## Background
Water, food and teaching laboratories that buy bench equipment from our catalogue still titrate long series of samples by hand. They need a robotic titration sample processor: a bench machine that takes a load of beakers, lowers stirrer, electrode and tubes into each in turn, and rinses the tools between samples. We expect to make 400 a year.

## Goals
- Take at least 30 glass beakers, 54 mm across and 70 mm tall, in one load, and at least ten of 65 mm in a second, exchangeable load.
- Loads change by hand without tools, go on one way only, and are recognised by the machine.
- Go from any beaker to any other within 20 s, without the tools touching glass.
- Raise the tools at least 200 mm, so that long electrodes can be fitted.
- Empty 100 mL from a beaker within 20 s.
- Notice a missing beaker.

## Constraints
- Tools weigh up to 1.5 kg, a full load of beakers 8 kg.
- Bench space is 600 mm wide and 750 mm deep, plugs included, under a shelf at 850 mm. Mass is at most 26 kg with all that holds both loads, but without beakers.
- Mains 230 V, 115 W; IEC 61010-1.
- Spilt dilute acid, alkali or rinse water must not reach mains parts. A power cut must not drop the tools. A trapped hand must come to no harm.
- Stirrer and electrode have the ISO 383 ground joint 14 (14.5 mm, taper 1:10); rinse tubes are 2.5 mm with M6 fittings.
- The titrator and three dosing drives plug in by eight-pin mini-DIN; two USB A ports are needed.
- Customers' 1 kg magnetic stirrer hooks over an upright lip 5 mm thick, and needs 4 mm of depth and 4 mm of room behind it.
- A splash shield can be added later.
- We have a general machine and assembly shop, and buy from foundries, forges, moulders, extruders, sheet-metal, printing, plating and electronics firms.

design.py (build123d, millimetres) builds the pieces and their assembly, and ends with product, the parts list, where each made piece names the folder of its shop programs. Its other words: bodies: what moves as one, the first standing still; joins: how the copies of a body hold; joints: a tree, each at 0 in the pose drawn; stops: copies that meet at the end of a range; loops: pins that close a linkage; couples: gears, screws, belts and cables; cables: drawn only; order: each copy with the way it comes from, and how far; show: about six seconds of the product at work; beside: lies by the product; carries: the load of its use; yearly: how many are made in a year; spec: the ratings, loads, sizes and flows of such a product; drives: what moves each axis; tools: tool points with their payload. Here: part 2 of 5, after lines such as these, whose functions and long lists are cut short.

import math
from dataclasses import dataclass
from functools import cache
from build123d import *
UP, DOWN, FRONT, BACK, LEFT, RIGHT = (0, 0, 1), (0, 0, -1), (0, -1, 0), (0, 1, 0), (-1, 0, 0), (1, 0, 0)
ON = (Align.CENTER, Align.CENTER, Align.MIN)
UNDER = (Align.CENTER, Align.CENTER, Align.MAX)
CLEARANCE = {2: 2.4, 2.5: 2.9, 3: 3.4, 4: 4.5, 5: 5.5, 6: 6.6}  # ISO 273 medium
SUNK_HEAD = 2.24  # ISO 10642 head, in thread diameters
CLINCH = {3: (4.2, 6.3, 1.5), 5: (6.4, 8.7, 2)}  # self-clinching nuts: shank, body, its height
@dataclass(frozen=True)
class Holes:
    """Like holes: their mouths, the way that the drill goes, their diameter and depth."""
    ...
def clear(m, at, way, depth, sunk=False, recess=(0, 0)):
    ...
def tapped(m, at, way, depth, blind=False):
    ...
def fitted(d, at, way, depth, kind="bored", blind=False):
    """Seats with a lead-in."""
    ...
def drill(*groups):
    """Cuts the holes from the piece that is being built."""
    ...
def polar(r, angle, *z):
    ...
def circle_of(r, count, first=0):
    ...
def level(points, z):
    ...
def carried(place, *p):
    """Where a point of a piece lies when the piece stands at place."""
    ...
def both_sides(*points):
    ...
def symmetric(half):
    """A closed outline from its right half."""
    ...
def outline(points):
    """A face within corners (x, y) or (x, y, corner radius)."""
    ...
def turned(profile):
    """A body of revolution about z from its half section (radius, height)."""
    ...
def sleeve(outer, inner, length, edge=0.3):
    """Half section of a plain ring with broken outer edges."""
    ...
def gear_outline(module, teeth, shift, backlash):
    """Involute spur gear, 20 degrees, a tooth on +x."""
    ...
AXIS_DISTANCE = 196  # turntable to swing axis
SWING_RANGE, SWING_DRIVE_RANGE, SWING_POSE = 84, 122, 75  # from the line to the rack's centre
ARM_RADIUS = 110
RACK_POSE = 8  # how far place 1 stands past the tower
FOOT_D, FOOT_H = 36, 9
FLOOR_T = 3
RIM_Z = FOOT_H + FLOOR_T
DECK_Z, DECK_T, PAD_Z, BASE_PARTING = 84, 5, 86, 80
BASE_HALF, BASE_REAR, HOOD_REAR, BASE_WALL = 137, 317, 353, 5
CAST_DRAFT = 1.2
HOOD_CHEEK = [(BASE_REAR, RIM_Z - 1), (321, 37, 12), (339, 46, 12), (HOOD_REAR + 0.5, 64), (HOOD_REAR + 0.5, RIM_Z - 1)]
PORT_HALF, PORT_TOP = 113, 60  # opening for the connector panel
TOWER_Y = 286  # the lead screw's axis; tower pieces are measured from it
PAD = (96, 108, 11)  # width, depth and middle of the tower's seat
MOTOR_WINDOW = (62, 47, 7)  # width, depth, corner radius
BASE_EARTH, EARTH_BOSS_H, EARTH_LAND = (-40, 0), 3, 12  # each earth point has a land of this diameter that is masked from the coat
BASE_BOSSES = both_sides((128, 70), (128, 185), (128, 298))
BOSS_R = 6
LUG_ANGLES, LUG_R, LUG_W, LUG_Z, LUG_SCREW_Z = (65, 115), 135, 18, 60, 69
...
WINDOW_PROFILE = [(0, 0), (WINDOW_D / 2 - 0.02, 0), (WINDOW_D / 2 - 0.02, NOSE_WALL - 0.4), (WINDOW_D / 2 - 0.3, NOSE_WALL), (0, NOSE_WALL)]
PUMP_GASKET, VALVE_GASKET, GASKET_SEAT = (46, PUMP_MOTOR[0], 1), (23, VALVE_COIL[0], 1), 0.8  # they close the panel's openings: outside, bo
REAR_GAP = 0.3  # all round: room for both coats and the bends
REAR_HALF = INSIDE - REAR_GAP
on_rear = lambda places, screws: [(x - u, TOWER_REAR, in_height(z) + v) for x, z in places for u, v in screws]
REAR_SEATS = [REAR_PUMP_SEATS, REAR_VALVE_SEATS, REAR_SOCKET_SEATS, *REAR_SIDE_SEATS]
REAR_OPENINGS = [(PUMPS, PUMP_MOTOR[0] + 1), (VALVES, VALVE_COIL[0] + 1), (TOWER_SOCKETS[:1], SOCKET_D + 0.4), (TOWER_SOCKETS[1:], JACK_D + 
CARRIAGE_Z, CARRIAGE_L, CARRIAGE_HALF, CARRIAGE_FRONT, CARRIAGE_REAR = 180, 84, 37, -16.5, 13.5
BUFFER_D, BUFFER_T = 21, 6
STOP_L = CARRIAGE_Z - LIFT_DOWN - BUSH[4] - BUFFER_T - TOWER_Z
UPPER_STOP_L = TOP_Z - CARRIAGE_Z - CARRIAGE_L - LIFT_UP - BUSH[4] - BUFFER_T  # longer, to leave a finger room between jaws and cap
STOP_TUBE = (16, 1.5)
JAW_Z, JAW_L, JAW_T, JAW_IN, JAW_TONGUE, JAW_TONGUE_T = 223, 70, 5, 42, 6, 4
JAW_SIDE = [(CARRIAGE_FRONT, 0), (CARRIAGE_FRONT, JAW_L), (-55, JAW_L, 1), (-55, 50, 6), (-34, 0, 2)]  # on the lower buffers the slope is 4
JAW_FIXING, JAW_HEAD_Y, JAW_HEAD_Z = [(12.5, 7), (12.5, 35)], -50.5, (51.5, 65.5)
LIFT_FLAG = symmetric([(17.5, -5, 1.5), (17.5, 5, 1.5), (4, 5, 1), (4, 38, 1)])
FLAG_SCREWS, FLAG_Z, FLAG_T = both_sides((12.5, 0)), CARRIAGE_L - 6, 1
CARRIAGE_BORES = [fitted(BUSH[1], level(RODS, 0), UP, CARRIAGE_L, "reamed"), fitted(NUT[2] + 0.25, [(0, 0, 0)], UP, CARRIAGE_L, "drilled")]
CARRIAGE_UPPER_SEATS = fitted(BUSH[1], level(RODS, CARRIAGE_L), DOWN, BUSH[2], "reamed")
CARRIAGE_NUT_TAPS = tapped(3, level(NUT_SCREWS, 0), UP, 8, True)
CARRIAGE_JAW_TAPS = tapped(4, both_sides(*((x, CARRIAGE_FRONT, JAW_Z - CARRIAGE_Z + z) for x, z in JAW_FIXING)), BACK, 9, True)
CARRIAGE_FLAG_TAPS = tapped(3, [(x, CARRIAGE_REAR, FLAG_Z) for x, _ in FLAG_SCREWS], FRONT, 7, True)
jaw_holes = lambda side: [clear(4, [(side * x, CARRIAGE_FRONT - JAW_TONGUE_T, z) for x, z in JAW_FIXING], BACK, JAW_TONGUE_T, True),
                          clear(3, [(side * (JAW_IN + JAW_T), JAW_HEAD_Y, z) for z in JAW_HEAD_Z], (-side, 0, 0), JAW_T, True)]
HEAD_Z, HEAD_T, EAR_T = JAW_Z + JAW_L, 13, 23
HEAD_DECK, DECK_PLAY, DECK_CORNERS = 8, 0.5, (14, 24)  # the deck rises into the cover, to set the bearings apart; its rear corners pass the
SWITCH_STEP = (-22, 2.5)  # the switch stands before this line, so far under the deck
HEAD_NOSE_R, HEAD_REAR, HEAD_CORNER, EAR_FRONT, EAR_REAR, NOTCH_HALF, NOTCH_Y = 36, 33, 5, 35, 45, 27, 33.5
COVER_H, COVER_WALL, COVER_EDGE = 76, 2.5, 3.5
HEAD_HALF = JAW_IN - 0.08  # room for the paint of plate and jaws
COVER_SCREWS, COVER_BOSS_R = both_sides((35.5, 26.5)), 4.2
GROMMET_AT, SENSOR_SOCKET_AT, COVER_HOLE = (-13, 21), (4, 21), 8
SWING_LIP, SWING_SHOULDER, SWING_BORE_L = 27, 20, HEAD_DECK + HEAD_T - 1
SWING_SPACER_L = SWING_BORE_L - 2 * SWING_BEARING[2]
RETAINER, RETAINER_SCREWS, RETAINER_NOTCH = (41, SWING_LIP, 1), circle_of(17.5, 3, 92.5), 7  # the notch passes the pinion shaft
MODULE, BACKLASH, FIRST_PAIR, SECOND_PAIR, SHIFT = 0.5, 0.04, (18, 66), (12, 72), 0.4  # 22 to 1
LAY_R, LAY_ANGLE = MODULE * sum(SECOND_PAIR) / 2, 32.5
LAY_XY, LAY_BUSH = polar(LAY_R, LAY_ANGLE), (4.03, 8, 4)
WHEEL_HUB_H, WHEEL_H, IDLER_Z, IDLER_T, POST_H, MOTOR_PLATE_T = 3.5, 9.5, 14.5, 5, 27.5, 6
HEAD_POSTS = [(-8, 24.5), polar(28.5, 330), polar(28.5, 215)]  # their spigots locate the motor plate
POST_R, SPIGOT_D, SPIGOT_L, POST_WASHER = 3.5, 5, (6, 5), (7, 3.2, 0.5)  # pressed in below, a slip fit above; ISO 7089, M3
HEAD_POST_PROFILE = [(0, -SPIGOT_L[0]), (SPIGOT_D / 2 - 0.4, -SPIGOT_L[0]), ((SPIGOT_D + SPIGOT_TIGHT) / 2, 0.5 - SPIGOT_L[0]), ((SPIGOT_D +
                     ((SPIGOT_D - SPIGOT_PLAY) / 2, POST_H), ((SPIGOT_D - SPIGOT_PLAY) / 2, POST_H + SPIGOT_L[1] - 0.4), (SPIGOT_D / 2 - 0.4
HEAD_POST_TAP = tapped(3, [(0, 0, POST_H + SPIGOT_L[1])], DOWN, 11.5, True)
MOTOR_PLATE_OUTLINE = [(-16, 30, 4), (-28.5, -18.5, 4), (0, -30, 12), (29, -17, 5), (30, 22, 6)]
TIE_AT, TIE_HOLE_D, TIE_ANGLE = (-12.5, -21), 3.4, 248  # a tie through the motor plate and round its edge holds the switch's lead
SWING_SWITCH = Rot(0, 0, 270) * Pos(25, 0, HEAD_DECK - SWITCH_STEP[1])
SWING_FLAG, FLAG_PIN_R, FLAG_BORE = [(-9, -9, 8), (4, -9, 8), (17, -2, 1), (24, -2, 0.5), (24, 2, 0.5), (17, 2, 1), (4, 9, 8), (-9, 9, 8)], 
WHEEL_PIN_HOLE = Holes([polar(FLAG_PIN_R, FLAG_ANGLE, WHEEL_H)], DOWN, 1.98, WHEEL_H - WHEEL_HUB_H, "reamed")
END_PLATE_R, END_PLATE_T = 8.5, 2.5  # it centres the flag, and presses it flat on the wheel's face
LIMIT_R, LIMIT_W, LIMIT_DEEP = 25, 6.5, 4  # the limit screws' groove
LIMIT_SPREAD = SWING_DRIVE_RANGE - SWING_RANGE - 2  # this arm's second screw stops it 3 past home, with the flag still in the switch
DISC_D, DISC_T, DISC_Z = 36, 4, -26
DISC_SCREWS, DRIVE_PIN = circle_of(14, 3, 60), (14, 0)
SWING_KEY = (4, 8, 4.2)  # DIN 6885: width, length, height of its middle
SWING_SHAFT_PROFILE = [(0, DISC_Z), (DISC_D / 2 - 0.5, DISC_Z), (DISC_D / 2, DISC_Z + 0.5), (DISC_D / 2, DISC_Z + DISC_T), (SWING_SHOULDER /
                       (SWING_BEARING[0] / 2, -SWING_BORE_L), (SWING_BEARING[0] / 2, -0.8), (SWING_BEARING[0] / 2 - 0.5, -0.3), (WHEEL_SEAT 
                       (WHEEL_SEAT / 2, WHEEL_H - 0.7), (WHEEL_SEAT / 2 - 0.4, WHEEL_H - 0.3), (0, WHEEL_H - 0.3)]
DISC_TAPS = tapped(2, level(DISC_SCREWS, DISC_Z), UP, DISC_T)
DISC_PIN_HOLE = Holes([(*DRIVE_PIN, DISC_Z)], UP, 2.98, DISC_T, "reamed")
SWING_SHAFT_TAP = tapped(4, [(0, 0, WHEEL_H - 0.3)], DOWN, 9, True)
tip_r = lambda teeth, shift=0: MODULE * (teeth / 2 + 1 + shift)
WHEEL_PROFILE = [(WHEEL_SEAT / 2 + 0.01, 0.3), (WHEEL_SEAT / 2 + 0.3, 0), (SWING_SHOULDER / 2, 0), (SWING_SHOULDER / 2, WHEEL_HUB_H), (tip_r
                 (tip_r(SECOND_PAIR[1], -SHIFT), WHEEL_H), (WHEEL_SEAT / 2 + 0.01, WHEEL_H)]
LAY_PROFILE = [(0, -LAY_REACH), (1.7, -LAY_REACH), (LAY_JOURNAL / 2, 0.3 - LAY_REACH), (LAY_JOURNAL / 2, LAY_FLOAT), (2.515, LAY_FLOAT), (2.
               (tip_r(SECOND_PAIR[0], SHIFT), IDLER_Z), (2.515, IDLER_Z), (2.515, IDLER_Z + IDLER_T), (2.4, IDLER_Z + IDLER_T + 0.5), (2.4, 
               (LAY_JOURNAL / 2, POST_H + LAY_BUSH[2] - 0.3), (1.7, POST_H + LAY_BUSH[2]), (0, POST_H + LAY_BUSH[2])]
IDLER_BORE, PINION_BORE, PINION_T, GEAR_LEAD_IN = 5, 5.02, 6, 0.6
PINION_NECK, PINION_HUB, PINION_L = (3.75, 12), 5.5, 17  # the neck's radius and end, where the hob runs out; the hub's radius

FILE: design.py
PINION_PROFILE = [(PINION_BORE / 2, 0), (tip_r(FIRST_PAIR[0]), 0), (tip_r(FIRST_PAIR[0]), PINION_T), (PINION_NECK[0], PINION_T), PINION_NECK, (PINION_HUB, PINION_NECK[1]), (PINION_HUB, PINION_L), (PINION_BORE / 2, PINION_L)]
PINION_TAP = tapped(3, [(PINION_HUB, 0, (PINION_NECK[1] + PINION_L) / 2)], LEFT, PINION_HUB - PINION_BORE / 2)  # a set screw on the shaft's flat
END_PLATE_PROFILE = [(CLEARANCE[4] / 2, 0), (FLAG_BORE / 2 - 0.35, 0), (FLAG_BORE / 2 - 0.05, 0.3), (FLAG_BORE / 2 - 0.05, FLAG_T), (END_PLATE_R, FLAG_T), (END_PLATE_R, FLAG_T + END_PLATE_T), (CLEARANCE[4] / 2, FLAG_T + END_PLATE_T)]
END_PLATE_HOLE = clear(4, [(0, 0, FLAG_T + END_PLATE_T)], DOWN, FLAG_T + END_PLATE_T, True)
HOLDER_HALF, HOLDER_T, HOLDER_LOW, HOLDER_HIGH, HOLDER_SCREW = 22, 3, -12.5, 117, (14, -6.5)
HEAD_LIP_HOLE = Holes([(0, 0, HEAD_DECK)], DOWN, SWING_LIP, HEAD_DECK + HEAD_T, "bored")
HEAD_BEARING_SEAT = fitted(SWING_BEARING[1], [(0, 0, HEAD_DECK)], DOWN, SWING_BORE_L, blind=True)
HEAD_BUSH_HOLE = fitted(LAY_BUSH[1], [(*LAY_XY, HEAD_DECK)], DOWN, LAY_BUSH[2], blind=True)
HEAD_TOP_TAPS = [tapped(2, level(RETAINER_SCREWS, HEAD_DECK), DOWN, 6, True), tapped(2.5, switch_screws(SWING_SWITCH), DOWN, 6, True)]
HEAD_POST_SEATS = fitted(SPIGOT_D, level(HEAD_POSTS, HEAD_DECK), DOWN, SPIGOT_L[0] + 1, "reamed", True)
HEAD_COVER_HOLES = clear(3, level(COVER_SCREWS, -HEAD_T), UP, HEAD_T, recess=(6, 3.5))
HEAD_JAW_TAPS = [tapped(3, [(side * HEAD_HALF, JAW_HEAD_Y + TOWER_Y - AXIS_DISTANCE, z - JAW_L) for z in JAW_HEAD_Z], (-side, 0, 0), 8, True) for side in (1, -1)]
HEAD_HOLDER_TAPS = tapped(3, both_sides((HOLDER_SCREW[0], NOTCH_Y, HOLDER_SCREW[1])), FRONT, 6, True)
COVER_TAPS = tapped(3, level(COVER_SCREWS, 0), UP, 10, True)
COVER_TOP_HOLES = [Holes([(*at, COVER_H)], DOWN, d, COVER_WALL) for at, d in ((GROMMET_AT, GROMMET_D), (SENSOR_SOCKET_AT, COVER_HOLE + 0.1))]
SWING_MOTOR_SCREWS = circle_of(NEMA14[1] / math.sqrt(2), 4, LAY_ANGLE + 45)
MOTOR_PLATE_SEAT = fitted(PILOT_BORE, [(0, 0, MOTOR_PLATE_T)], DOWN, MOTOR_PLATE_T)
MOTOR_PLATE_HOLES = clear(3, level(SWING_MOTOR_SCREWS, 0), UP, MOTOR_PLATE_T)
MOTOR_PLATE_POST_HOLES = Holes(level(HEAD_POSTS, MOTOR_PLATE_T), DOWN, SPIGOT_D, MOTOR_PLATE_T, "reamed")
MOTOR_PLATE_TIE_HOLE = Holes([(*TIE_AT, MOTOR_PLATE_T)], DOWN, TIE_HOLE_D, MOTOR_PLATE_T)
MOTOR_PLATE_BUSH_HOLE = Holes([(*LAY_XY, 0)], UP, LAY_BUSH[1], MOTOR_PLATE_T, "reamed")

# ---------------------------------------------------------------- arm and tools
ARM_Z, ARM_T, ARM_HUB_R, ARM_RING_R, ARM_W, ARM_BLEND = 266, 13.5, 33, 31.5, 36, 12
ARM_ANGLE = SWING_POSE - 90
DISC_SEAT, DISC_SEAT_D = HEAD_Z + HEAD_DECK + DISC_Z - ARM_Z, DISC_D + 0.1
INSERT_D, INSERT_FLANGE = 52, (56, 2.5)
INSERT_PROFILE = [(0, 0), (INSERT_D / 2 - 0.55, 0), (INSERT_D / 2 - 0.05, 0.5), (INSERT_D / 2 - 0.05, ARM_T), (INSERT_FLANGE[0] / 2, ARM_T), (INSERT_FLANGE[0] / 2, ARM_T + INSERT_FLANGE[1] - 0.5),
                  (INSERT_FLANGE[0] / 2 - 0.5, ARM_T + INSERT_FLANGE[1]), (0, ARM_T + INSERT_FLANGE[1])]
INSERT_TOP = ARM_T + INSERT_FLANGE[1]
STIRRER_ANGLE, STIRRER_R, STIRRER_LEAN = 163, 14, 7
STIRRER_SEAT = Rot(0, 0, STIRRER_ANGLE) * Pos(STIRRER_R, 0, INSERT_TOP) * Rot(0, STIRRER_LEAN, 0)
JOINT_D, JOINT_L, SLEEVE_D = 14.5, 17, 17  # ISO 383 ground joint 14, taper 1 in 10
SLEEVE_TOP, SLEEVE_END, SLEEVE_WAIST, SLEEVE_BARB = 2.7, -19.5, (-17.3, 1.2), 0.35  # a collar above the insert and a barb under it
SLEEVE_PROFILE = [(JOINT_D / 2 - JOINT_L / 20, SLEEVE_END), (SLEEVE_D / 2 - 0.3, SLEEVE_END), (SLEEVE_D / 2 + SLEEVE_BARB, SLEEVE_WAIST[0] - 0.4), (SLEEVE_D / 2 + SLEEVE_BARB, SLEEVE_WAIST[0]),
                  *((SLEEVE_D / 2 + 0.03, z) for z in SLEEVE_WAIST), (SLEEVE_D / 2 + 1, SLEEVE_WAIST[1]), (SLEEVE_D / 2 + 1, SLEEVE_TOP), (JOINT_D / 2, SLEEVE_TOP), (JOINT_D / 2 - JOINT_L / 20, SLEEVE_TOP - JOINT_L)]
INSERT_SLEEVE_HOLE = Holes([carried(STIRRER_SEAT, 0, 0, 1.5)], tuple(-Plane(STIRRER_SEAT).z_dir), SLEEVE_D, INSERT_TOP + 3, "reamed")
NOZZLE_ANGLES, NOZZLE_R, NOZZLE_D = (90, 210, 330), 20, 6
# A nozzle's stem slides in its seat, and an O-ring 5 x 1, squeezed 15%, holds its depth and aim: about 10 N moves it
NOZZLE_SEAT, NOZZLE_STEM, NOZZLE_GROOVE, NOZZLE_CORD = 7, (6.9, -13), (5.3, 1.3, -6), 1  # the stem's diameter and end; the groove's floor, width and middle
FITTING_L = 9  # the thread of the M6 tube fittings
PORT_DEEP = FITTING_L + 1.5
INSERT_NOZZLE_SEATS = fitted(NOZZLE_SEAT, [polar(NOZZLE_R, a, INSERT_TOP) for a in NOZZLE_ANGLES], DOWN, INSERT_TOP, "reamed")
ELECTRODE_AT = polar(12.5, 15)  # a second ground joint 14, for the titrator's electrode
ELECTRODE_SEAT = [(0, 0), (JOINT_D / 2 - INSERT_TOP / 20, 0), (JOINT_D / 2, INSERT_TOP), (0, INSERT_TOP)]
INSERT_TIP_HOLES = Holes([polar(16, 245, INSERT_TOP), polar(19.5, 56, INSERT_TOP)], DOWN, 6.4, INSERT_TOP)  # for the guide sleeves of a dosing tip and of the suction tip
INSERT_PROBE_HOLE = tapped(6, [polar(15, 290, INSERT_TOP)], DOWN, INSERT_TOP)
NOZZLE_HEAD, NOZZLE_TIP, NOZZLE_BORE = 15, -21, (2.8, -17.5)  # the bore is blind: diameter, end
SLIT_W, SLIT_Z, SLIT_FROM, SLIT_DIP = 0.5, -16.5, 0.9, 30  # a slit across the bore's wall throws a fan of 110 degrees inward and down, at 1.9 m/s
SLIT_PLACE = Pos(0, 0, SLIT_Z) * Rot(0, SLIT_DIP, 0)
NOZZLE_PROFILE = [(0, NOZZLE_TIP), (NOZZLE_D / 2 - 0.5, NOZZLE_TIP), (NOZZLE_D / 2, NOZZLE_TIP + 0.8), (NOZZLE_D / 2, NOZZLE_STEM[1] - 1.5), (NOZZLE_STEM[0] / 2, NOZZLE_STEM[1]), (NOZZLE_STEM[0] / 2, 0),
                  (4.7, 0), (4.7, NOZZLE_HEAD - 0.5), (4.2, NOZZLE_HEAD), (0, NOZZLE_HEAD)]
NOZZLE_PORT = tapped(6, [(0, 0, NOZZLE_HEAD)], DOWN, PORT_DEEP, True)
NOZZLE_WAY = Holes(NOZZLE_PORT.at, DOWN, NOZZLE_BORE[0], NOZZLE_HEAD - NOZZLE_BORE[1], blind=True)
ARM_DISC_SEAT = fitted(DISC_SEAT_D, [(0, 0, ARM_T)], DOWN, ARM_T - DISC_SEAT, blind=True)
ARM_INSERT_SEAT = fitted(INSERT_D, [(ARM_RADIUS, 0, ARM_T)], DOWN, ARM_T)
ARM_WASHER = (5, 2.2, 0.3)  # ISO 7089, M2
ARM_SCREW_HOLES = clear(2, level(DISC_SCREWS, 0), UP, DISC_SEAT, recess=(5.5, 3 + ARM_WASHER[2]))
ARM_PIN_HOLE = Holes([(*DRIVE_PIN, ARM_T)], DOWN, 3.1, ARM_T)
ARM_LIMIT_TAP = tapped(3, [polar(LIMIT_R, 180 + a, ARM_T) for a in (0, LIMIT_SPREAD)], DOWN, ARM_T)
ARM_CLAMP = tapped(2.5, [(ARM_RADIUS, ARM_RING_R, ARM_T / 2)], FRONT, ARM_RING_R - INSERT_D / 2)  # at the ring

# ---------------------------------------------------------------- guide chain
LINK_PITCH, LINK_HALF, LINK_R, CHEEK_T, LINK_PLAY, LINK_PIN, BAR_T, BAR_FROM, BAR_TO = 31.5, 29, 9.5, 3, 0.2, 6, 2.5, 8, 23
LINK_INSIDE = LINK_HALF - 2 * CHEEK_T - LINK_PLAY
LINK_ANGLES = [0, 0, 0, 0, 0, 25, 53, 77, 91, 119, 151, 173, 180]  # from the head to the tower
LINK_BEND, LINK_CAMBER = 36, 2  # the most that a joint bends, and bends back
PIVOTS = [(0, 217, 417.5)]
for lean in LINK_ANGLES:
    PIVOTS.append(tuple(Vector(PIVOTS[-1]) + Vector(0, *polar(LINK_PITCH, 90 - lean))))
LINKS = [Pos(p) * Rot(-lean, 0, 0) for p, lean in zip(PIVOTS, LINK_ANGLES + [180])]  # the last is the fixed end
MOVING_END = (AXIS_DISTANCE + NOTCH_Y - PIVOTS[0][1], -47.5, (-18, -36))  # its back, its length and its screws, from the pivot
FIXED_END = (PIVOTS[-1][1] - TOWER_Y - TONGUE_Y, 43, (PIVOTS[-1][2] - TOP_Z - CAP_SCREW_Z,))
CLIP_W, CLIP_T, CLIP_BEND, CLIP_HOLE, CLIP_GAP = 10, 1.2, 1, 4.4, 0.2  # nylon P-clips under the end brackets' screws hold the cables: width, band, its bend, hole, gap of the legs
THICK_CLIP, THIN_CLIP = (4, 10), (3, 9.5)  # bore, and from its axis to the screw: for the head's cable, and for the stirrer's and the probe's together
CLIP_LEGS = 2 * CLIP_T + CLIP_GAP
HOLDER_FOOT_HOLES = clear(3, [(x, NOTCH_Y + HOLDER_T, z) for x, _, z in HEAD_HOLDER_TAPS.at], FRONT, HOLDER_T, True)
HOLDER_CHAIN_TAPS = tapped(3, both_sides(*((CHAIN_SCREW_X, NOTCH_Y, PIVOTS[0][2] + z - HEAD_Z) for z in MOVING_END[2])), BACK, HOLDER_T)
DISTRIBUTOR, DISTRIBUTOR_LINK, OUTLET_X, STRAP_H, STRAP_T = (44, 14, 38), 11, (-10, 0, 10), 30, 3
DISTRIBUTOR_SCREWS = [(18, 10), (-18, -10)]
DISTRIBUTOR_HOLES = clear(3, [(x, -DISTRIBUTOR[1] / 2, z) for x, z in DISTRIBUTOR_SCREWS], BACK, DISTRIBUTOR[1])
DISTRIBUTOR_PORTS = [tapped(6, [(x, 0, -DISTRIBUTOR[2] / 2) for x in OUTLET_X], UP, PORT_DEEP, True), tapped(6, [(0, 0, DISTRIBUTOR[2] / 2)], DOWN, PORT_DEEP, True), tapped(4, [(DISTRIBUTOR[0] / 2, 0, 0)], LEFT, 9, True)]
DISTRIBUTOR_WAYS = [Holes(h.at, h.way, 2.5, depth, blind=True) for h, depth in zip(DISTRIBUTOR_PORTS, (19, 19, 34))]
STRAP_TAPS = tapped(3, level(DISTRIBUTOR_SCREWS, STRAP_T), DOWN, STRAP_T)


# ================================================================ base
def drafted(face, z, height):
    """A cast body that narrows from its face at z."""
    with BuildPart() as body:
        extrude(Pos(0, 0, z) * face, amount=height, taper=CAST_DRAFT)
    return body.part


def plan(half, front, rear, radius):
    return outline(symmetric([(half, front, radius), (half, rear, radius)]))


def draft_over(height):
    return height * math.tan(math.radians(CAST_DRAFT))


def base_casting(stock=0):
    """The housing before its holes; stock lies on the rim, the tower's seat, the earth boss and the lugs."""
    low, ceiling = RIM_Z - stock, DECK_Z - DECK_T
    inside, more = BASE_HALF - BASE_WALL - draft_over(BASE_PARTING - RIM_Z), draft_over(stock)
    with BuildPart() as base:
        extrude(Pos(0, 0, BASE_PARTING) * plan(BASE_HALF, 0, HOOD_REAR, 4), amount=DECK_Z - BASE_PARTING, taper=CAST_DRAFT)
        fillet(base.edges().group_by(Axis.Z)[-1], 3)
        add(drafted(plan(BASE_HALF, 0, HOOD_REAR, 4), BASE_PARTING, low - BASE_PARTING))
        for front, rear in ((BASE_WALL + 1.5, BASE_REAR - BASE_WALL), (BASE_REAR, HOOD_REAR - BASE_WALL + 1)):
            room = drafted(plan(inside + more, front - more, rear + more, 5), low, ceiling - low)
            add(room.fillet(3, room.edges().group_by(Axis.Z)[-1]), mode=Mode.SUBTRACT)
        with Locations(*level(BASE_BOSSES, low)):
            Cone(BOSS_R - more, BOSS_R + draft_over(ceiling - RIM_Z), ceiling - low, align=ON)
        with Locations(Pos(BASE_EARTH_TAP.at[0]) * Pos(0, 0, -stock)):
            Cone(EARTH_LAND / 2 - more, EARTH_LAND / 2 + draft_over(EARTH_BOSS_H), EARTH_BOSS_H + stock, align=ON)
        cheek = [(y, z - stock * (z < RIM_Z), *r) for y, z, *r in HOOD_CHEEK]
        extrude(Plane.YZ * outline(cheek), amount=BASE_HALF + 1, both=True, mode=Mode.SUBTRACT)
        port = symmetric([(PORT_HALF + draft_over(PORT_TOP), 0), (PORT_HALF, PORT_TOP, 5)])
        extrude(Plane.XZ.offset(-BASE_REAR + BASE_WALL / 2) * outline(port), amount=BASE_WALL, both=True, mode=Mode.SUBTRACT)
        gap = DRUM_R + DRUM_GAP
        revolve(Plane.XZ * outline([(0, 0), (gap + draft_over(BASE_PARTING), 0), (gap, BASE_PARTING), (gap + draft_over(10), BASE_PARTING + 10), (0, BASE_PARTING + 10)]), Axis.Z, mode=Mode.SUBTRACT)
        grow = draft_over(BASE_PARTING - LUG_SCREW_Z)
        for angle in LUG_ANGLES:
            lug = Rot(0, 0, angle - 90) * plan(LUG_W / 2, DRUM_R - 2.5, LUG_R + grow, 2)
            add(drafted(lug, BASE_PARTING, LUG_Z - BASE_PARTING))
        if not stock:
            Cylinder(DRUM_R, DECK_Z, align=ON, mode=Mode.SUBTRACT)
        add(drafted(Pos(0, TOWER_Y + PAD[2]) * plan(PAD[0] / 2, -PAD[1] / 2, PAD[1] / 2 - 2, 5), DECK_Z, PAD_Z + stock - DECK_Z))
    return base.part


def motor_window():
    return Pos(0, TOWER_Y) * plan(MOTOR_WINDOW[0] / 2, -MOTOR_WINDOW[1] / 2, MOTOR_WINDOW[1] / 2, MOTOR_WINDOW[2])


def make_base_housing():
    with BuildPart() as base:
        add(base_casting())
        extrude(Pos(0, 0, PAD_Z) * motor_window(), amount=-BASE_BOLT_HOLES.depth - 3, mode=Mode.SUBTRACT)
        drill(BASE_FLOOR_TAPS, BASE_BOLT_HOLES, BASE_DOWEL_HOLES, BASE_CABLE_HOLE, BASE_LEAD_HOLES, BASE_EARTH_TAP, *BASE_LUG_HOLES)
    return base.part


def drum_room(stock=0):
    """The drum's inside as cast, between its four bosses."""
    low, ceiling = RIM_Z - stock, DRUM_TOP - DRUM_TOP_T
    with BuildPart() as room:
        revolve(Plane.XZ * outline([(0, low), (DRUM_BORE_R + draft_over(stock), low), (DRUM_BORE_R - draft_over(ceiling - RIM_Z), ceiling, 4), (0, ceiling)]), Axis.Z)
        with Locations(*level(DRUM_BOSSES, low)):
            Cone(BOSS_R - draft_over(stock), BOSS_R + draft_over(ceiling - RIM_Z), ceiling - low, align=ON, mode=Mode.SUBTRACT)
    return room.part


def make_drum():
    with BuildPart() as drum:
        revolve(Plane.XZ * outline(DRUM_PROFILE), Axis.Z)
        add(drum_room(), mode=Mode.SUBTRACT)
        for z in DRUM_LINES:
            revolve(Plane.XZ * Pos(DRUM_R, z) * plan(LINE_DEEP, -LINE_W / 2, LINE_W / 2, 0.05), Axis.Z, mode=Mode.SUBTRACT)
        drill(DRUM_FLOOR_TAPS, DRUM_HUB_TAPS, DRUM_CODE_TAPS, *DRUM_SIDE_HOLES)
    return drum.part


def make_stirrer_rail():
    with BuildPart() as rail:
        section = outline([(RAIL_R, 0), (RAIL_R + RAIL_T, 0), (RAIL_R + RAIL_T, RAIL_H), (RAIL_R, RAIL_H)])
        revolve(Rot(0, 0, 90 + RAIL_GAP / 2) * (Plane.XZ * section), Axis.Z, 360 - RAIL_GAP)
        drill(*RAIL_HOLES)
    return rail.part


def floor_blank():
    with BuildSketch() as blank:
        Circle(DRUM_R - 2)
        add(plan(BASE_HALF - 3, 3, BASE_REAR - 2, 4))
        with Locations(*VENTS):
            SlotOverall(*VENT_SLOT, mode=Mode.SUBTRACT)
        for h in (FLOOR_SCREW_HOLES, FLOOR_SUPPLY_HOLES):
            with Locations(*h.at):
                Circle(h.d / 2, mode=Mode.SUBTRACT)
    return blank.sketch

def make_floor_plate():
    with BuildPart() as floor:
        extrude(floor_blank(), amount=FLOOR_T)
        drill(FLOOR_FOOT_SEATS, FLOOR_BOARD_SEATS, FLOOR_PANEL_TAPS, FLOOR_EARTH_TAP)
    return floor.part


def panel_openings():
    """Cut-outs of the connector panel, at (x, height above the floor plate)."""
    board_top = MAIN_LIFT + BOARD_T
    with BuildSketch() as openings:
        with Locations((INLET_X, INLET_Z)):
            RectangleRounded(*INLET_CUT)
        with Locations(*[(MAIN_AT[0] + x, board_top + DIN_AXIS) for x in DIN_X]):
            Circle(5.5)
        with Locations((MAIN_AT[0] + USB_X, board_top + 0.8 + USB_CUT[1] / 2)):
            RectangleRounded(*USB_CUT)
    return openings.sketch


def make_connector_panel():
    section = [(0, 0, BEND_R + SHEET_T), (0, PANEL_H), (-SHEET_T, PANEL_H), (-SHEET_T, SHEET_T, BEND_R), (-PANEL_FLANGE, SHEET_T), (-PANEL_FLANGE, 0)]
    with BuildPart() as panel:
        extrude(Plane.YZ * outline(section), amount=PANEL_HALF, both=True)
        extrude(Plane.XZ * panel_openings(), amount=SHEET_T, mode=Mode.SUBTRACT)
        drill(clear(3, level(PANEL_SCREWS, 0), UP, SHEET_T), PANEL_INLET_SEATS, PANEL_EARTH_SEAT)
    return panel.part


# ================================================================ turntable
def make_bearing_housing():
    with BuildPart() as housing:
        revolve(Plane.XZ * outline(HUB_PROFILE), Axis.Z)
        drill(HUB_FLANGE_HOLES, HUB_FOOT_TAPS)
    return housing.part


def keyseat(key):
    with BuildSketch() as seat:
        with Locations((0, key[2])):
            SlotOverall(key[1], key[0], rotation=90)
    return seat.sketch


def make_spindle():
    with BuildPart() as spindle:
        revolve(Plane.XZ * outline(SPINDLE_PROFILE), Axis.Z)
        extrude(Plane.YZ.offset(6.5) * keyseat(SPINDLE_KEY), amount=5, mode=Mode.SUBTRACT)
        drill(SPINDLE_FLANGE_TAPS, SPINDLE_DOWEL_HOLE, SPINDLE_TOP_TAP)
    return spindle.part


SPINDLE_OUTER_SPACER, SPINDLE_INNER_SPACER = sleeve(41.8, HUB_LIP, HUB_SPACER_L), sleeve(26, 20.1, HUB_SPACER_L)
SPINDLE_COLLAR = sleeve(26, 20.1, HUB_Z - INDEX_Z - INDEX_T)
COUNTER_OUTER_SPACER, COUNTER_INNER_SPACER = sleeve(21.8, COUNTER_LIP, COUNTER_SPACER_L), sleeve(12, 8.1, COUNTER_SPACER_L)
COUNTER_COLLAR = sleeve(12, 8.1, HUB_Z - FAST_PULLEY_Z)
SWING_OUTER_SPACER, SWING_INNER_SPACER = sleeve(SWING_BEARING[1] - 0.2, SWING_LIP, SWING_SPACER_L, 0.2), sleeve(SWING_SHOULDER, SWING_BEARING[0] + 0.1, SWING_SPACER_L, 0.2)


def make_spindle_outer_spacer():
    return turned(SPINDLE_OUTER_SPACER)


def make_spindle_inner_spacer():
    return turned(SPINDLE_INNER_SPACER)


def make_spindle_collar():
    with BuildPart() as collar:
        revolve(Plane.XZ * outline(SPINDLE_COLLAR), Axis.Z)
        Box(INDEX_R, *COLLAR_NOTCH, align=(Align.MIN, Align.CENTER, Align.MIN), mode=Mode.SUBTRACT)
    return collar.part


def make_countershaft_outer_spacer():
    return turned(COUNTER_OUTER_SPACER)


def make_countershaft_inner_spacer():
    return turned(COUNTER_INNER_SPACER)


def make_countershaft_collar():
    return turned(COUNTER_COLLAR)


def make_countershaft_housing():
    with BuildPart() as housing:
        revolve(Plane.XZ * outline(COUNTER_PROFILE), Axis.Z)
        drill(COUNTER_TAPS)
    return housing.part


def make_countershaft():
    with BuildPart() as shaft:
        revolve(Plane.XZ * outline(COUNTERSHAFT_PROFILE), Axis.Z)
        with Locations((COUNTERSHAFT_FLAT[0] + 1, 0, 0)):
            Box(2, 8, COUNTERSHAFT_FLAT[1], align=ON, mode=Mode.SUBTRACT)
    return shaft.part


def drive_blank():
    """Motor and countershaft sit in slots, to tighten the belts."""
    with BuildSketch() as blank:
        add(outline(DRIVE_OUTLINE))
        Circle(HUB_LIP / 2, mode=Mode.SUBTRACT)
        with Locations(*HUB_FOOT_SCREWS):
            Circle(DRIVE_HUB_HOLES.d / 2, mode=Mode.SUBTRACT)
        for place, bore, screws, m in ((Pos(COUNTER_X, 0), COUNTER_LIP - BELT_SLACK, COUNTER_SCREWS, 4), (Pos(*MOTOR_XY) * Rot(0, 0, MOTOR_WAY), 22.4, motor_screws(NEMA17), 3)):
            with Locations(place):
                SlotCenterToCenter(BELT_SLACK, bore, mode=Mode.SUBTRACT)
                with Locations(*screws):
                    SlotCenterToCenter(BELT_SLACK, CLEARANCE[m], mode=Mode.SUBTRACT)
    return blank.sketch


def make_drive_plate():
    with BuildPart() as plate:
        extrude(drive_blank(), amount=DRIVE_PLATE_T)
        drill(DRIVE_SWITCH_TAPS)
    return plate.part


def make_index_disc():
    with BuildPart() as disc:
        with BuildSketch():
            Circle(INDEX_R)
            Circle(10.1, mode=Mode.SUBTRACT)
            Rectangle(SPINDLE_KEYWAY, SPINDLE_KEY[0] + 0.1, align=(Align.MIN, Align.CENTER), mode=Mode.SUBTRACT)
            with PolarLocations(INDEX_R, 1, INDEX_ANGLE + RACK_POSE):
                Rectangle(12, 2, mode=Mode.SUBTRACT)
        extrude(amount=INDEX_T)
    return disc.part


def make_platter():
    with BuildPart() as platter:
        revolve(Plane.XZ * outline(PLATTER_PROFILE), Axis.Z)
        drill(PLATTER_HOLES, PLATTER_DOWEL_HOLE, PLATTER_BOLT_HOLES)
    return platter.part


def make_guide_bolt():
    return turned(BOLT_PROFILE)


def make_locating_pin():
    return turned(PIN_PROFILE)


def board(size, screws):
    with BuildPart() as bare:
        with BuildSketch():
            Rectangle(*size)
            with Locations(*screws):
                Circle(1.6, mode=Mode.SUBTRACT)
        extrude(amount=BOARD_T)
    return bare.part


def make_main_board():
    with BuildPart() as bare:
        add(board(MAIN_BOARD, MAIN_SCREWS))
        drill(Holes([(x + u, DIN_Y + v, 0) for x in DIN_X for u, v in DIN_LUGS], UP, DIN_LUG_D, BOARD_T), Holes([(USB_X + u, USB_Y + v, 0) for u, v in USB_LUGS], UP, USB_LUG_D, BOARD_T))
    return bare.part


def make_tower_board():
    return board(TOWER_BOARD, TOWER_SCREWS)


def make_code_board():
    return board(CODE_BOARD, CODE_SCREWS)


def make_beaker_board():
    return board(BEAKER_BOARD, BEAKER_SCREWS)


# ================================================================ racks
def perforated(radius, thickness, places, hole, screws):
    with BuildPart() as plate:
        with BuildSketch():
            Circle(radius)
            Circle(RACK_OPENING / 2, mode=Mode.SUBTRACT)
            with Locations(*places):
                Circle(hole / 2, mode=Mode.SUBTRACT)
        extrude(amount=thickness)
        top = plate.faces().sort_by(Axis.Z)[-1]
        chamfer([edge for wire in top.inner_wires() for edge in wire.edges()], RACK_LEAD_IN)
        fillet(plate.faces().sort_by(Axis.Z)[-1].outer_wire().edges(), RACK_ROUND)
        drill(screws)
    return plate.part


def make_rack_top():
    return perforated(RACK_R, RACK_TOP_T, OUTER_ROW + INNER_ROW, BEAKER_HOLE, RACK_TOP_SCREWS)


def make_rack_floor():
    with BuildPart() as floor:
        Cylinder(RACK_FLOOR_R, RACK_FLOOR_T, align=ON)
        drill(*SEAT_HOLES(RACK_FLOOR_T), RACK_FLOOR_SCREWS, RACK_HOLDER_SCREWS, RACK_RING_SCREWS)
    return floor.part


POST_PROFILE = sleeve(POST_D, 0, POST_L)


def make_rack_post():
    with BuildPart() as post:
        revolve(Plane.XZ * outline(POST_PROFILE), Axis.Z)
        drill(*POST_TAPS)
    return post.part


def make_rack_handle():
    with BuildPart() as handle:
        revolve(Plane.XZ * outline(HANDLE_PROFILE), Axis.Z)
        revolve(Plane.XZ * Pos(HANDLE_R, HANDLE_LINE) * plan(LINE_DEEP, -LINE_W / 2, LINE_W / 2, 0.05), Axis.Z, mode=Mode.SUBTRACT)
        drill(HANDLE_TAPS)
    return handle.part


def make_rack_knob():
    with BuildPart() as knob:
        revolve(Plane.XZ * outline(KNOB_PROFILE), Axis.Z)
        drill(KNOB_TAP)
    return knob.part


def make_magnet_holder():
    with BuildPart() as holder:
        Box(*HOLDER_SIZE, align=ON)
        drill(HOLDER_TAPS, HOLDER_POCKETS)
    return holder.part


def make_spare_tray():
    with BuildPart() as tray:
        Cylinder(TRAY_R, TRAY_T, align=ON)
        fillet(tray.edges().group_by(Axis.Z)[-1], RACK_ROUND)
        with Locations((0, 0, TRAY_FLOOR)):
            Cylinder(TRAY_R - TRAY_RIM, TRAY_T, align=ON, mode=Mode.SUBTRACT)
        Cylinder(TRAY_HUB_R, TRAY_T, align=ON)
        drill(TRAY_RECESS, *SEAT_HOLES(TRAY_T), TRAY_SCREWS, TRAY_KNOB_SCREWS, TRAY_POCKETS)
    return tray.part


def pipe_ring(size, *holes):
    d, wall, length = size
    with BuildPart() as ring:
        Cylinder(d / 2, length, align=ON)
        Cylinder(d / 2 - wall, length, align=ON, mode=Mode.SUBTRACT)
        drill(*holes)
    return ring.part


def make_foot_ring():
    return pipe_ring(FOOT_RING, FOOT_RING_TAPS)


def make_spare_ring():
    return pipe_ring(SPARE_RING, *SPARE_RING_TAPS, SPARE_RING_HOLE)


def make_spare_top():
    return perforated(SPARE_R, SPARE_TOP_T, SPARE_ROW, SPARE_HOLE, SPARE_TOP_SCREWS)


# ================================================================ tower
def make_foot_plate():
    with BuildPart() as plate:
        extrude(outline(symmetric(TOWER_OUTLINE)), amount=FOOT_PLATE_T)
        with BuildSketch(Plane.XY.offset(FOOT_PLATE_T)):
            with Locations(*both_sides((TOWER_HALF, DRAIN_Y))):
                SlotCenterToCenter(2 * (TOWER_HALF - DRAIN_X), DRAIN_W)
            with Locations((0, SILL_Y)):
                SlotCenterToCenter(2 * SILL_X, SILL_W)
        extrude(amount=-DRAIN_DEEP, mode=Mode.SUBTRACT)
        drill(FOOT_PILOT_SEAT, FOOT_ROD_SEATS, FOOT_PORT_HOLES, FOOT_ROD_HOLES, FOOT_MOTOR_HOLES, FOOT_BOLT_TAPS, FOOT_DOWEL_HOLES, FOOT_CABLE_HOLES)
    return plate.part


def make_top_plate():
    with BuildPart() as plate:
        extrude(outline(TOP_OUTLINE), amount=TOP_PLATE_T)
        drill(TOP_BEARING_SEAT, TOP_PORT_HOLES, TOP_ROD_HOLES, TOP_SCREW_HOLE, *TOP_CAP_TAPS, TOP_CHAIN_TAPS)
    return plate.part


def make_tower_profile():
    with BuildPart() as profile:
        extrude(outline(TOWER_SECTION), amount=TOWER_L)
        drill(*TOWER_END_TAPS, *TOWER_PANEL_HOLES, *TOWER_KNOB_TAPS, *TOWER_STUD_TAPS, TOWER_BOARD_TAPS, TOWER_SWITCH_TAPS, TOWER_CABLE_HOLES)
    return profile.part


def make_tower_nose():
    with BuildPart() as nose:
        extrude(outline(NOSE_SECTION), amount=TOWER_L)
        drill(*NOSE_END_TAPS, NOSE_WINDOWS, NOSE_BOARD_TAPS)
    return nose.part


def make_rear_panel():
    tip = TOWER_REAR - REAR_FLANGE
    section = symmetric([(REAR_HALF, TOWER_REAR, BEND_R + SHEET_T), (REAR_HALF, tip), (REAR_HALF - SHEET_T, tip), (REAR_HALF - SHEET_T, TOWER_REAR - SHEET_T, BEND_R)])
    with BuildPart() as panel:
        extrude(Pos(0, 0, REAR_GAP) * outline(section), amount=TOWER_L - 2 * REAR_GAP)
        drill(*(Holes(on_rear(places, [(0, 0)]), FRONT, d, SHEET_T) for places, d in REAR_OPENINGS))
        drill(*REAR_SEATS)
    return panel.part


def cap_body(inset=0):
    """The cap's outside from its lowest edge up; with an inset of one wall, the room within."""
    out = CAP_WALL + CAP_PLAY - inset
    foot = symmetric([(NOSE_HALF + out, NOSE_FRONT - out, 3 + out), (NOSE_HALF + out, TOWER_FRONT - 1 - out, 0.6 + inset / 4), (TOWER_HALF + 0.8 + out, TOWER_FRONT - 1 - out, 1.5 + out / 4), (TOWER_HALF + 0.8 + out, TOWER_REAR + out, 1.3 + out)])
    roof = [(y, z - inset * 1.08, *r) for y, z, *r in CAP_TOP]
    with BuildPart() as body:
        extrude(Pos(0, 0, CAP_LOW) * outline(foot), amount=62, taper=CAP_DRAFT)
        extrude(Plane.YZ * outline([*roof, (roof[-1][0], 60), (roof[0][0], 60)]), amount=60, both=True, mode=Mode.SUBTRACT)
        crown = [edge for face in body.faces() if face.normal_at().Z > 0.5 for edge in face.edges()]
        fillet([edge for edge in crown if crown.count(edge) == 1], CAP_ROUND - inset / 4)
    return body.part


def under_cap(rise=0):
    """All that lies under the cap's edge, or under a line so far inside it."""
    side = outline([*CAP_EDGE, (CAP_EDGE[-1][0], -50), (CAP_EDGE[0][0], -50)])
    with BuildPart() as under:
        extrude(Plane.YZ * (offset(side, rise, kind=Kind.INTERSECTION, mode=Mode.PRIVATE) if rise else side), amount=80, both=True)
    return under.part


def cap_notch():
    """The way for the top plate's tongue."""
    half, high = CAP_NOTCH
    with BuildPart() as notch:
        extrude(Plane.XZ.offset(-TOWER_REAR + 4) * outline(symmetric([(half + 1.5, CAP_LOW - 1), (half, high, 2)])), amount=TOWER_REAR - 4 - CAP_EDGE[-1][0])
    return notch.part


def cap_blank():
    """The cap before its screw holes."""
    with BuildPart() as cap:
        add(cap_body())
        add(under_cap(), mode=Mode.SUBTRACT)
        rim = [edge for face in cap.faces() if face.normal_at().Z < -0.5 for edge in face.edges()]
        chamfer([edge for edge in rim if rim.count(edge) == 1], CAP_BEVEL)
        add(cap_body(CAP_WALL), mode=Mode.SUBTRACT)
        add(cap_notch(), mode=Mode.SUBTRACT)
    return cap.part


def make_tower_cap():
    with BuildPart() as cap:
        add(cap_blank())
        drill(*CAP_HOLES)
    return cap.part


def make_sensor_window():
    return turned(WINDOW_PROFILE)


def make_shield_collar():
    return turned(COLLAR_PROFILE)


def make_shield_knob():
    with BuildPart() as knob:
        revolve(Plane.XZ * outline(SHIELD_KNOB_PROFILE), Axis.Z)
        drill(SHIELD_KNOB_TAP)
    return knob.part


def make_shield_stud():
    return turned(STUD_PROFILE)

# ================================================================ lift
def make_carriage():
    with BuildPart() as carriage:
        with Locations((0, (CARRIAGE_FRONT + CARRIAGE_REAR) / 2, 0)):
            Box(2 * CARRIAGE_HALF, CARRIAGE_REAR - CARRIAGE_FRONT, CARRIAGE_L, align=ON)
        drill(*CARRIAGE_BORES, CARRIAGE_UPPER_SEATS, CARRIAGE_NUT_TAPS, CARRIAGE_JAW_TAPS, CARRIAGE_FLAG_TAPS)
    return carriage.part


def jaw_section(side):
    """A drawn angle: the tongue passes through the tower's slot."""
    front, step = min(p[0] for p in JAW_SIDE), CARRIAGE_FRONT - JAW_TONGUE_T
    corners = [(JAW_TONGUE, CARRIAGE_FRONT), (JAW_IN + JAW_T, CARRIAGE_FRONT, 0.5), (JAW_IN + JAW_T, front), (JAW_IN, front), (JAW_IN, step, 0.4), (JAW_TONGUE, step)]
    return [(side * x, *rest) for x, *rest in corners]


def jaw(side):
    with BuildPart() as piece:
        extrude(outline(jaw_section(side)), amount=JAW_L)
        extrude(Plane.YZ * outline(JAW_SIDE), amount=JAW_IN + JAW_T, both=True, mode=Mode.INTERSECT)
        drill(*jaw_holes(side))
    return piece.part


def make_right_jaw():
    return jaw(1)


def make_left_jaw():
    return jaw(-1)


def make_lift_flag():
    with BuildPart() as flag:
        extrude(outline(LIFT_FLAG), amount=FLAG_T)
        drill(clear(3, level(FLAG_SCREWS, 0), UP, FLAG_T))
    return flag.part


def washer(outer, inner, thickness):
    with BuildPart() as ring:
        Cylinder(outer / 2, thickness, align=ON)
        Cylinder(inner / 2, thickness, align=ON, mode=Mode.SUBTRACT)
    return ring.part


def make_pump_gasket():
    return washer(*PUMP_GASKET)


def make_valve_gasket():
    return washer(*VALVE_GASKET)


def make_stop_tube():
    return washer(STOP_TUBE[0], STOP_TUBE[0] - 2 * STOP_TUBE[1], STOP_L)


def make_upper_stop_tube():
    return washer(STOP_TUBE[0], STOP_TUBE[0] - 2 * STOP_TUBE[1], UPPER_STOP_L)


def make_buffer():
    return washer(BUFFER_D, ROD_D - 0.4, BUFFER_T)  # stretched onto the rod


# ================================================================ swing head
def head_corners(inset=0):
    """The sides run from the rear corners onto the round nose."""
    x, y = JAW_IN - HEAD_CORNER, HEAD_REAR - HEAD_CORNER
    lean = math.atan2(y, x) - math.acos((HEAD_NOSE_R - HEAD_CORNER) / math.hypot(x, y))
    side = lambda height: (HEAD_NOSE_R - inset - height * math.sin(lean)) / math.cos(lean)
    return side, inset - HEAD_NOSE_R


def head_outline():
    side, tip = head_corners()
    return outline(symmetric([(side(tip), tip, -tip), (side(HEAD_REAR), HEAD_REAR, HEAD_CORNER)]))


def head_plate_outline():
    side, tip = head_corners()
    widest = (HEAD_HALF - side(0)) / (side(1) - side(0))
    return outline(symmetric([(side(tip), tip, -tip), (HEAD_HALF, widest, 20), (HEAD_HALF, EAR_REAR, 1), (NOTCH_HALF, EAR_REAR, 1), (NOTCH_HALF, NOTCH_Y, 4.5)]))


def deck_outline():
    inset, (y, x) = COVER_WALL + DECK_PLAY, DECK_CORNERS
    side, tip = head_corners(inset)
    return outline(symmetric([(side(tip), tip, -tip), (side(y), y, 5), (x, HEAD_REAR - inset, 5)]))


def limit_groove():
    with BuildSketch() as groove:
        SlotArc(Edge.make_three_point_arc(*(polar(LIMIT_R, 90 + SWING_DRIVE_RANGE * k / 2, 0) for k in range(3))), LIMIT_W)
    return groove.sketch


def make_head_plate():
    with BuildPart() as plate:
        extrude(head_plate_outline(), amount=-EAR_T)
        with Locations((0, EAR_FRONT, -HEAD_T)):
            Box(100, 100, EAR_T, align=(Align.CENTER, Align.MAX, Align.MAX), mode=Mode.SUBTRACT)
        extrude(deck_outline(), amount=HEAD_DECK)
        with Locations((0, SWITCH_STEP[0], HEAD_DECK)):
            Box(100, HEAD_NOSE_R, SWITCH_STEP[1], align=(Align.CENTER, Align.MAX, Align.MAX), mode=Mode.SUBTRACT)
        extrude(Pos(0, 0, -HEAD_T) * limit_groove(), amount=LIMIT_DEEP, dir=UP, mode=Mode.SUBTRACT)
        drill(HEAD_BEARING_SEAT, HEAD_LIP_HOLE, HEAD_BUSH_HOLE, *HEAD_TOP_TAPS, HEAD_POST_SEATS, HEAD_COVER_HOLES, *HEAD_JAW_TAPS, HEAD_HOLDER_TAPS)
    return plate.part


def cover_body(inset=0, stock=0):
    """The cover's outside; with an inset of one wall, the room between its bosses."""
    (side, tip), (x, y) = head_corners(inset), (v - COVER_BOSS_R for v in COVER_SCREWS[0])
    room = [(side(tip), tip, -tip), (side(y), y, 1.5), (x, y, COVER_BOSS_R), (x, HEAD_REAR - inset, 1.5)]
    with BuildPart() as body:
        extrude(Pos(0, 0, -stock) * (outline(symmetric(room)) if inset else head_outline()), amount=COVER_H - inset + stock)
        fillet(body.edges().group_by(Axis.Z)[-1], COVER_EDGE - inset)
    return body.part


def make_head_cover():
    with BuildPart() as cover:
        add(cover_body())
        add(cover_body(COVER_WALL), mode=Mode.SUBTRACT)
        drill(COVER_TAPS, *COVER_TOP_HOLES)
    return cover.part


def make_motor_plate():
    with BuildPart() as plate:
        extrude(outline(MOTOR_PLATE_OUTLINE), amount=MOTOR_PLATE_T)
        drill(MOTOR_PLATE_SEAT, MOTOR_PLATE_HOLES, MOTOR_PLATE_POST_HOLES, MOTOR_PLATE_BUSH_HOLE, MOTOR_PLATE_TIE_HOLE)
    return plate.part


def make_head_standoff():
    with BuildPart() as post:
        revolve(Plane.XZ * outline(HEAD_POST_PROFILE), Axis.Z)
        drill(HEAD_POST_TAP)
    return post.part


def make_swing_shaft():
    with BuildPart() as shaft:
        revolve(Plane.XZ * outline(SWING_SHAFT_PROFILE), Axis.Z)
        extrude(Plane.YZ.offset(3.5) * keyseat(SWING_KEY), amount=4, mode=Mode.SUBTRACT)
        drill(DISC_TAPS, DISC_PIN_HOLE, SWING_SHAFT_TAP)
    return shaft.part


def make_swing_outer_spacer():
    return turned(SWING_OUTER_SPACER)


def make_swing_inner_spacer():
    return turned(SWING_INNER_SPACER)


def make_bearing_retainer():
    with BuildPart() as ring:
        add(washer(*RETAINER))
        drill(clear(2, level(RETAINER_SCREWS, 0), UP, RETAINER[2]), Holes([(*LAY_XY, 0)], UP, RETAINER_NOTCH, RETAINER[2]))
    return ring.part


WHEEL_KEYWAY = 7.8  # from the axis


def make_swing_wheel():
    with BuildPart() as wheel:
        revolve(Plane.XZ * outline(WHEEL_PROFILE), Axis.Z)
        extrude(gear_outline(MODULE, SECOND_PAIR[1], -SHIFT, BACKLASH), amount=WHEEL_H, mode=Mode.INTERSECT)
        Box(WHEEL_KEYWAY, SWING_KEY[0], WHEEL_H, align=(Align.MIN, Align.CENTER, Align.MIN), mode=Mode.SUBTRACT)
        drill(WHEEL_PIN_HOLE)
    return wheel.part


def make_pinion_shaft():
    with BuildPart() as shaft:
        revolve(Plane.XZ * outline(LAY_PROFILE), Axis.Z)
        extrude(gear_outline(MODULE, SECOND_PAIR[0], SHIFT, BACKLASH), amount=2 * POST_H, both=True, mode=Mode.INTERSECT)
    return shaft.part


def spur_gear(teeth, bore, width):
    with BuildPart() as gear:
        extrude(gear_outline(MODULE, teeth, 0, BACKLASH), amount=width)
        drill(Holes([(0, 0, 0)], UP, bore, width, "reamed", sink=bore + GEAR_LEAD_IN), Holes([(0, 0, width)], DOWN, bore, width, "reamed", sink=bore + GEAR_LEAD_IN))
    return gear.part


def make_idler_wheel():
    return spur_gear(FIRST_PAIR[1], IDLER_BORE, IDLER_T)


def make_motor_pinion():
    with BuildPart() as pinion:
        revolve(Plane.XZ * outline(PINION_PROFILE), Axis.Z)
        with BuildSketch():
            Circle(PINION_HUB)
            add(gear_outline(MODULE, FIRST_PAIR[0], 0, BACKLASH), mode=Mode.SUBTRACT)
        extrude(amount=PINION_T, mode=Mode.SUBTRACT)
        drill(Holes([(0, 0, PINION_L)], DOWN, PINION_BORE, PINION_L, "reamed", sink=PINION_BORE + GEAR_LEAD_IN), PINION_TAP)
    return pinion.part


FLAG_PIN_HOLE = Holes([(FLAG_PIN_R, 0, 0)], UP, 2.03, FLAG_T, "reamed")


def flag_blank():
    with BuildSketch() as blank:
        add(outline(SWING_FLAG))
        Circle(FLAG_BORE / 2, mode=Mode.SUBTRACT)
    return blank.sketch


def make_swing_flag():
    with BuildPart() as flag:
        extrude(flag_blank(), amount=FLAG_T)
        drill(FLAG_PIN_HOLE)
    return flag.part


def make_end_plate():
    with BuildPart() as plate:
        revolve(Plane.XZ * outline(END_PLATE_PROFILE), Axis.Z)
        drill(END_PLATE_HOLE)
    return plate.part


def holder_blank():
    return plan(HOLDER_HALF, HOLDER_LOW, HOLDER_HIGH, 2)


def make_chain_holder():
    with BuildPart() as holder:
        extrude(Plane.XZ.offset(-NOTCH_Y - HOLDER_T) * holder_blank(), amount=HOLDER_T)
        drill(HOLDER_FOOT_HOLES, HOLDER_CHAIN_TAPS)
    return holder.part


# ================================================================ arm and tools
def arm_outline():
    with BuildSketch() as shape:
        Circle(ARM_HUB_R)
        Rectangle(ARM_RADIUS, ARM_W, align=(Align.MIN, Align.CENTER))
        with Locations((ARM_RADIUS, 0)):
            Circle(ARM_RING_R)
        fillet([v for v in shape.vertices() if abs(abs(v.Y) - ARM_W / 2) < 0.01], ARM_BLEND)
    return shape.sketch


def make_arm():
    with BuildPart() as arm:
        extrude(arm_outline(), amount=ARM_T)
        drill(ARM_DISC_SEAT, ARM_INSERT_SEAT, ARM_SCREW_HOLES, ARM_PIN_HOLE, ARM_LIMIT_TAP, ARM_CLAMP)
    return arm.part


def make_tool_insert():
    with BuildPart() as insert:
        revolve(Plane.XZ * outline(INSERT_PROFILE), Axis.Z)
        with Locations(ELECTRODE_AT):
            add(turned(ELECTRODE_SEAT), mode=Mode.SUBTRACT)
        drill(INSERT_SLEEVE_HOLE, INSERT_NOZZLE_SEATS, INSERT_TIP_HOLES, INSERT_PROBE_HOLE)
    return insert.part


def make_stirrer_sleeve():
    return turned(SLEEVE_PROFILE)


def make_spray_nozzle():
    with BuildPart() as nozzle:
        revolve(Plane.XZ * outline(NOZZLE_PROFILE), Axis.Z)
        floor, width, middle = NOZZLE_GROOVE
        with Locations((0, 0, middle - width / 2)):
            add(washer(NOZZLE_SEAT, floor, width), mode=Mode.SUBTRACT)
        drill(NOZZLE_PORT, NOZZLE_WAY)
        with Locations(SLIT_PLACE * Pos(SLIT_FROM, 0, 0)):
            Box(NOZZLE_D, 2 * NOZZLE_D, SLIT_W, align=(Align.MIN, Align.CENTER, Align.CENTER), mode=Mode.SUBTRACT)
    return nozzle.part


def make_distributor():
    with BuildPart() as block:
        Box(*DISTRIBUTOR)
        drill(DISTRIBUTOR_HOLES, *DISTRIBUTOR_PORTS, *DISTRIBUTOR_WAYS)
    return block.part


def strap_blank():
    return plan(DISTRIBUTOR[0] / 2 + 0.5, -STRAP_H / 2, STRAP_H / 2, 2)


def make_distributor_strap():
    with BuildPart() as strap:
        extrude(strap_blank(), amount=STRAP_T)
        drill(STRAP_TAPS)
    return strap.part


# ================================================================ bought parts
def with_socket(profile, top, key, deep):
    with BuildPart() as screw:
        revolve(Plane.XZ * outline(profile), Axis.Z)
        with BuildSketch(Plane.XY.offset(top)):
            RegularPolygon(key / 2, 6, major_radius=False)
        extrude(amount=-deep, mode=Mode.SUBTRACT)
    return screw.part


def shank(d, length):
    return [(0, -length), (0.4 * d, -length), (d / 2, 0.1 * d - length)]


@cache
def make_cap_screw(d, length):  # ISO 4762
    head, key = {2: (3.8, 1.5), 2.5: (4.5, 2), 3: (5.5, 2.5), 4: (7, 3), 5: (8.5, 4)}[d]
    return with_socket([*shank(d, length), (d / 2, 0), (head / 2, 0), (head / 2, 0.9 * d), (head / 2 - 0.1 * d, d), (0, d)], d, key, 0.55 * d)


@cache
def make_button_screw(d, length):  # ISO 7380
    head, key = 1.9 * d, {3: 2, 4: 2.5, 5: 3}[d]
    return with_socket([*shank(d, length), (d / 2, 0), (head / 2, 0), (head / 2, 0.08 * d), (0.72 * d, 0.4 * d), (0.4 * d, 0.55 * d), (0, 0.55 * d)], 0.55 * d, key, 0.35 * d)


@cache
def make_sunk_screw(d, length):  # ISO 10642
    return with_socket([*shank(d, length), (d / 2, (1 - SUNK_HEAD) * d / 2), (SUNK_HEAD * d / 2, 0), (0, 0)], 0, {3: 2, 4: 2.5, 5: 3}[d], 0.42 * d)


@cache
def make_set_screw(d, length):  # ISO 4026
    return with_socket([*shank(d, length), (d / 2, 0), (0, 0)], 0, d / 2, 2)


@cache
def make_pin(d, length):
    return turned(sleeve(d, 0, length, d / 12))


def make_threaded_rod(d, length):
    return turned([*shank(d, length), (d / 2, 0), (0, 0)])


@cache
def make_nut(d, flats, height):  # ISO 4032 and 4035
    with BuildPart() as nut:
        with BuildSketch():
            RegularPolygon(flats / 2, 6, major_radius=False)
            Circle(d / 2, mode=Mode.SUBTRACT)
        extrude(amount=height)
    return nut.part


@cache
def make_clinch_nut(d):
    shank, body, height = CLINCH[d]
    return turned([(d / 2, -0.9), (shank / 2, -0.9), (shank / 2, 0), (body / 2, 0), (body / 2, height), (d / 2, height)])


def make_clinch_stud(d, length):
    return turned([(0, 0), (d / 2, 0), (d / 2, length - 0.5), (d / 2 - 0.45, length), (0, length)])


@cache
def make_standoff(length, stud):
    with BuildPart() as post:
        with BuildSketch():
            RegularPolygon(2.75, 6, major_radius=False)
        extrude(amount=length)
        Cylinder(1.5, stud, align=UNDER)
        with Locations((0, 0, length)):
            Cylinder(1.5, min(length - 0.5, 7), align=UNDER, mode=Mode.SUBTRACT)
    return post.part


@cache
def make_inner_ring(bearing):
    bore, _, width, ring = bearing
    r = bore / 2
    return turned([(r, 0.3), (r + 0.3, 0), (ring / 2, 0), (ring / 2, width), (r + 0.3, width), (r, width - 0.3)])


@cache
def make_outer_ring(bearing):
    bore, outside, width, ring = bearing
    race = (outside - (ring - bore)) / 2  # the seals stand back from the ring's faces
    return turned([*sleeve(outside, 2 * race, width), (race, width - 0.3), (ring / 2 + 0.05, width - 0.3), (ring / 2 + 0.05, 0.3), (race, 0.3)])


def make_key(key):
    with BuildPart() as piece:
        extrude(Plane.YZ * keyseat(key), amount=key[0])
    return piece.part


def make_foot():
    return turned([(5.5, 0), (FOOT_D / 2 - 1, 0, 2), (FOOT_D / 2, FOOT_H), (2.75, FOOT_H), (2.75, FOOT_H - 4), (5.5, FOOT_H - 4)])


def stepper_slice(frame, top, height):
    with BuildPart() as block:
        with Locations((0, 0, top)):
            Box(frame[0], frame[0], height, align=UNDER)
        chamfer(block.edges().filter_by(Axis.Z), frame[2])
    return block.part


def make_stepper_case(frame, length, shaft):
    """Flange on z = 0, the socket for the leads at -y."""
    with BuildPart() as case:
        add(stepper_slice(frame, 0, 8))
        add(stepper_slice((frame[0] - 0.4, 0, frame[2] + 1.5), -8, length - 17))
        add(stepper_slice(frame, 9 - length, 9))
        Cylinder(11, 2, align=ON)
        with Locations((0, -frame[0] / 2, 4.5 - length)):
            Box(12, 6, 6)
        with Locations((0, 0, 2)):
            Cylinder(shaft / 2 + 0.05, length - 2, align=UNDER, mode=Mode.SUBTRACT)
        with Locations(*motor_screws(frame)):
            Cylinder(1.5, 4.5, align=UNDER, mode=Mode.SUBTRACT)
    return case.part
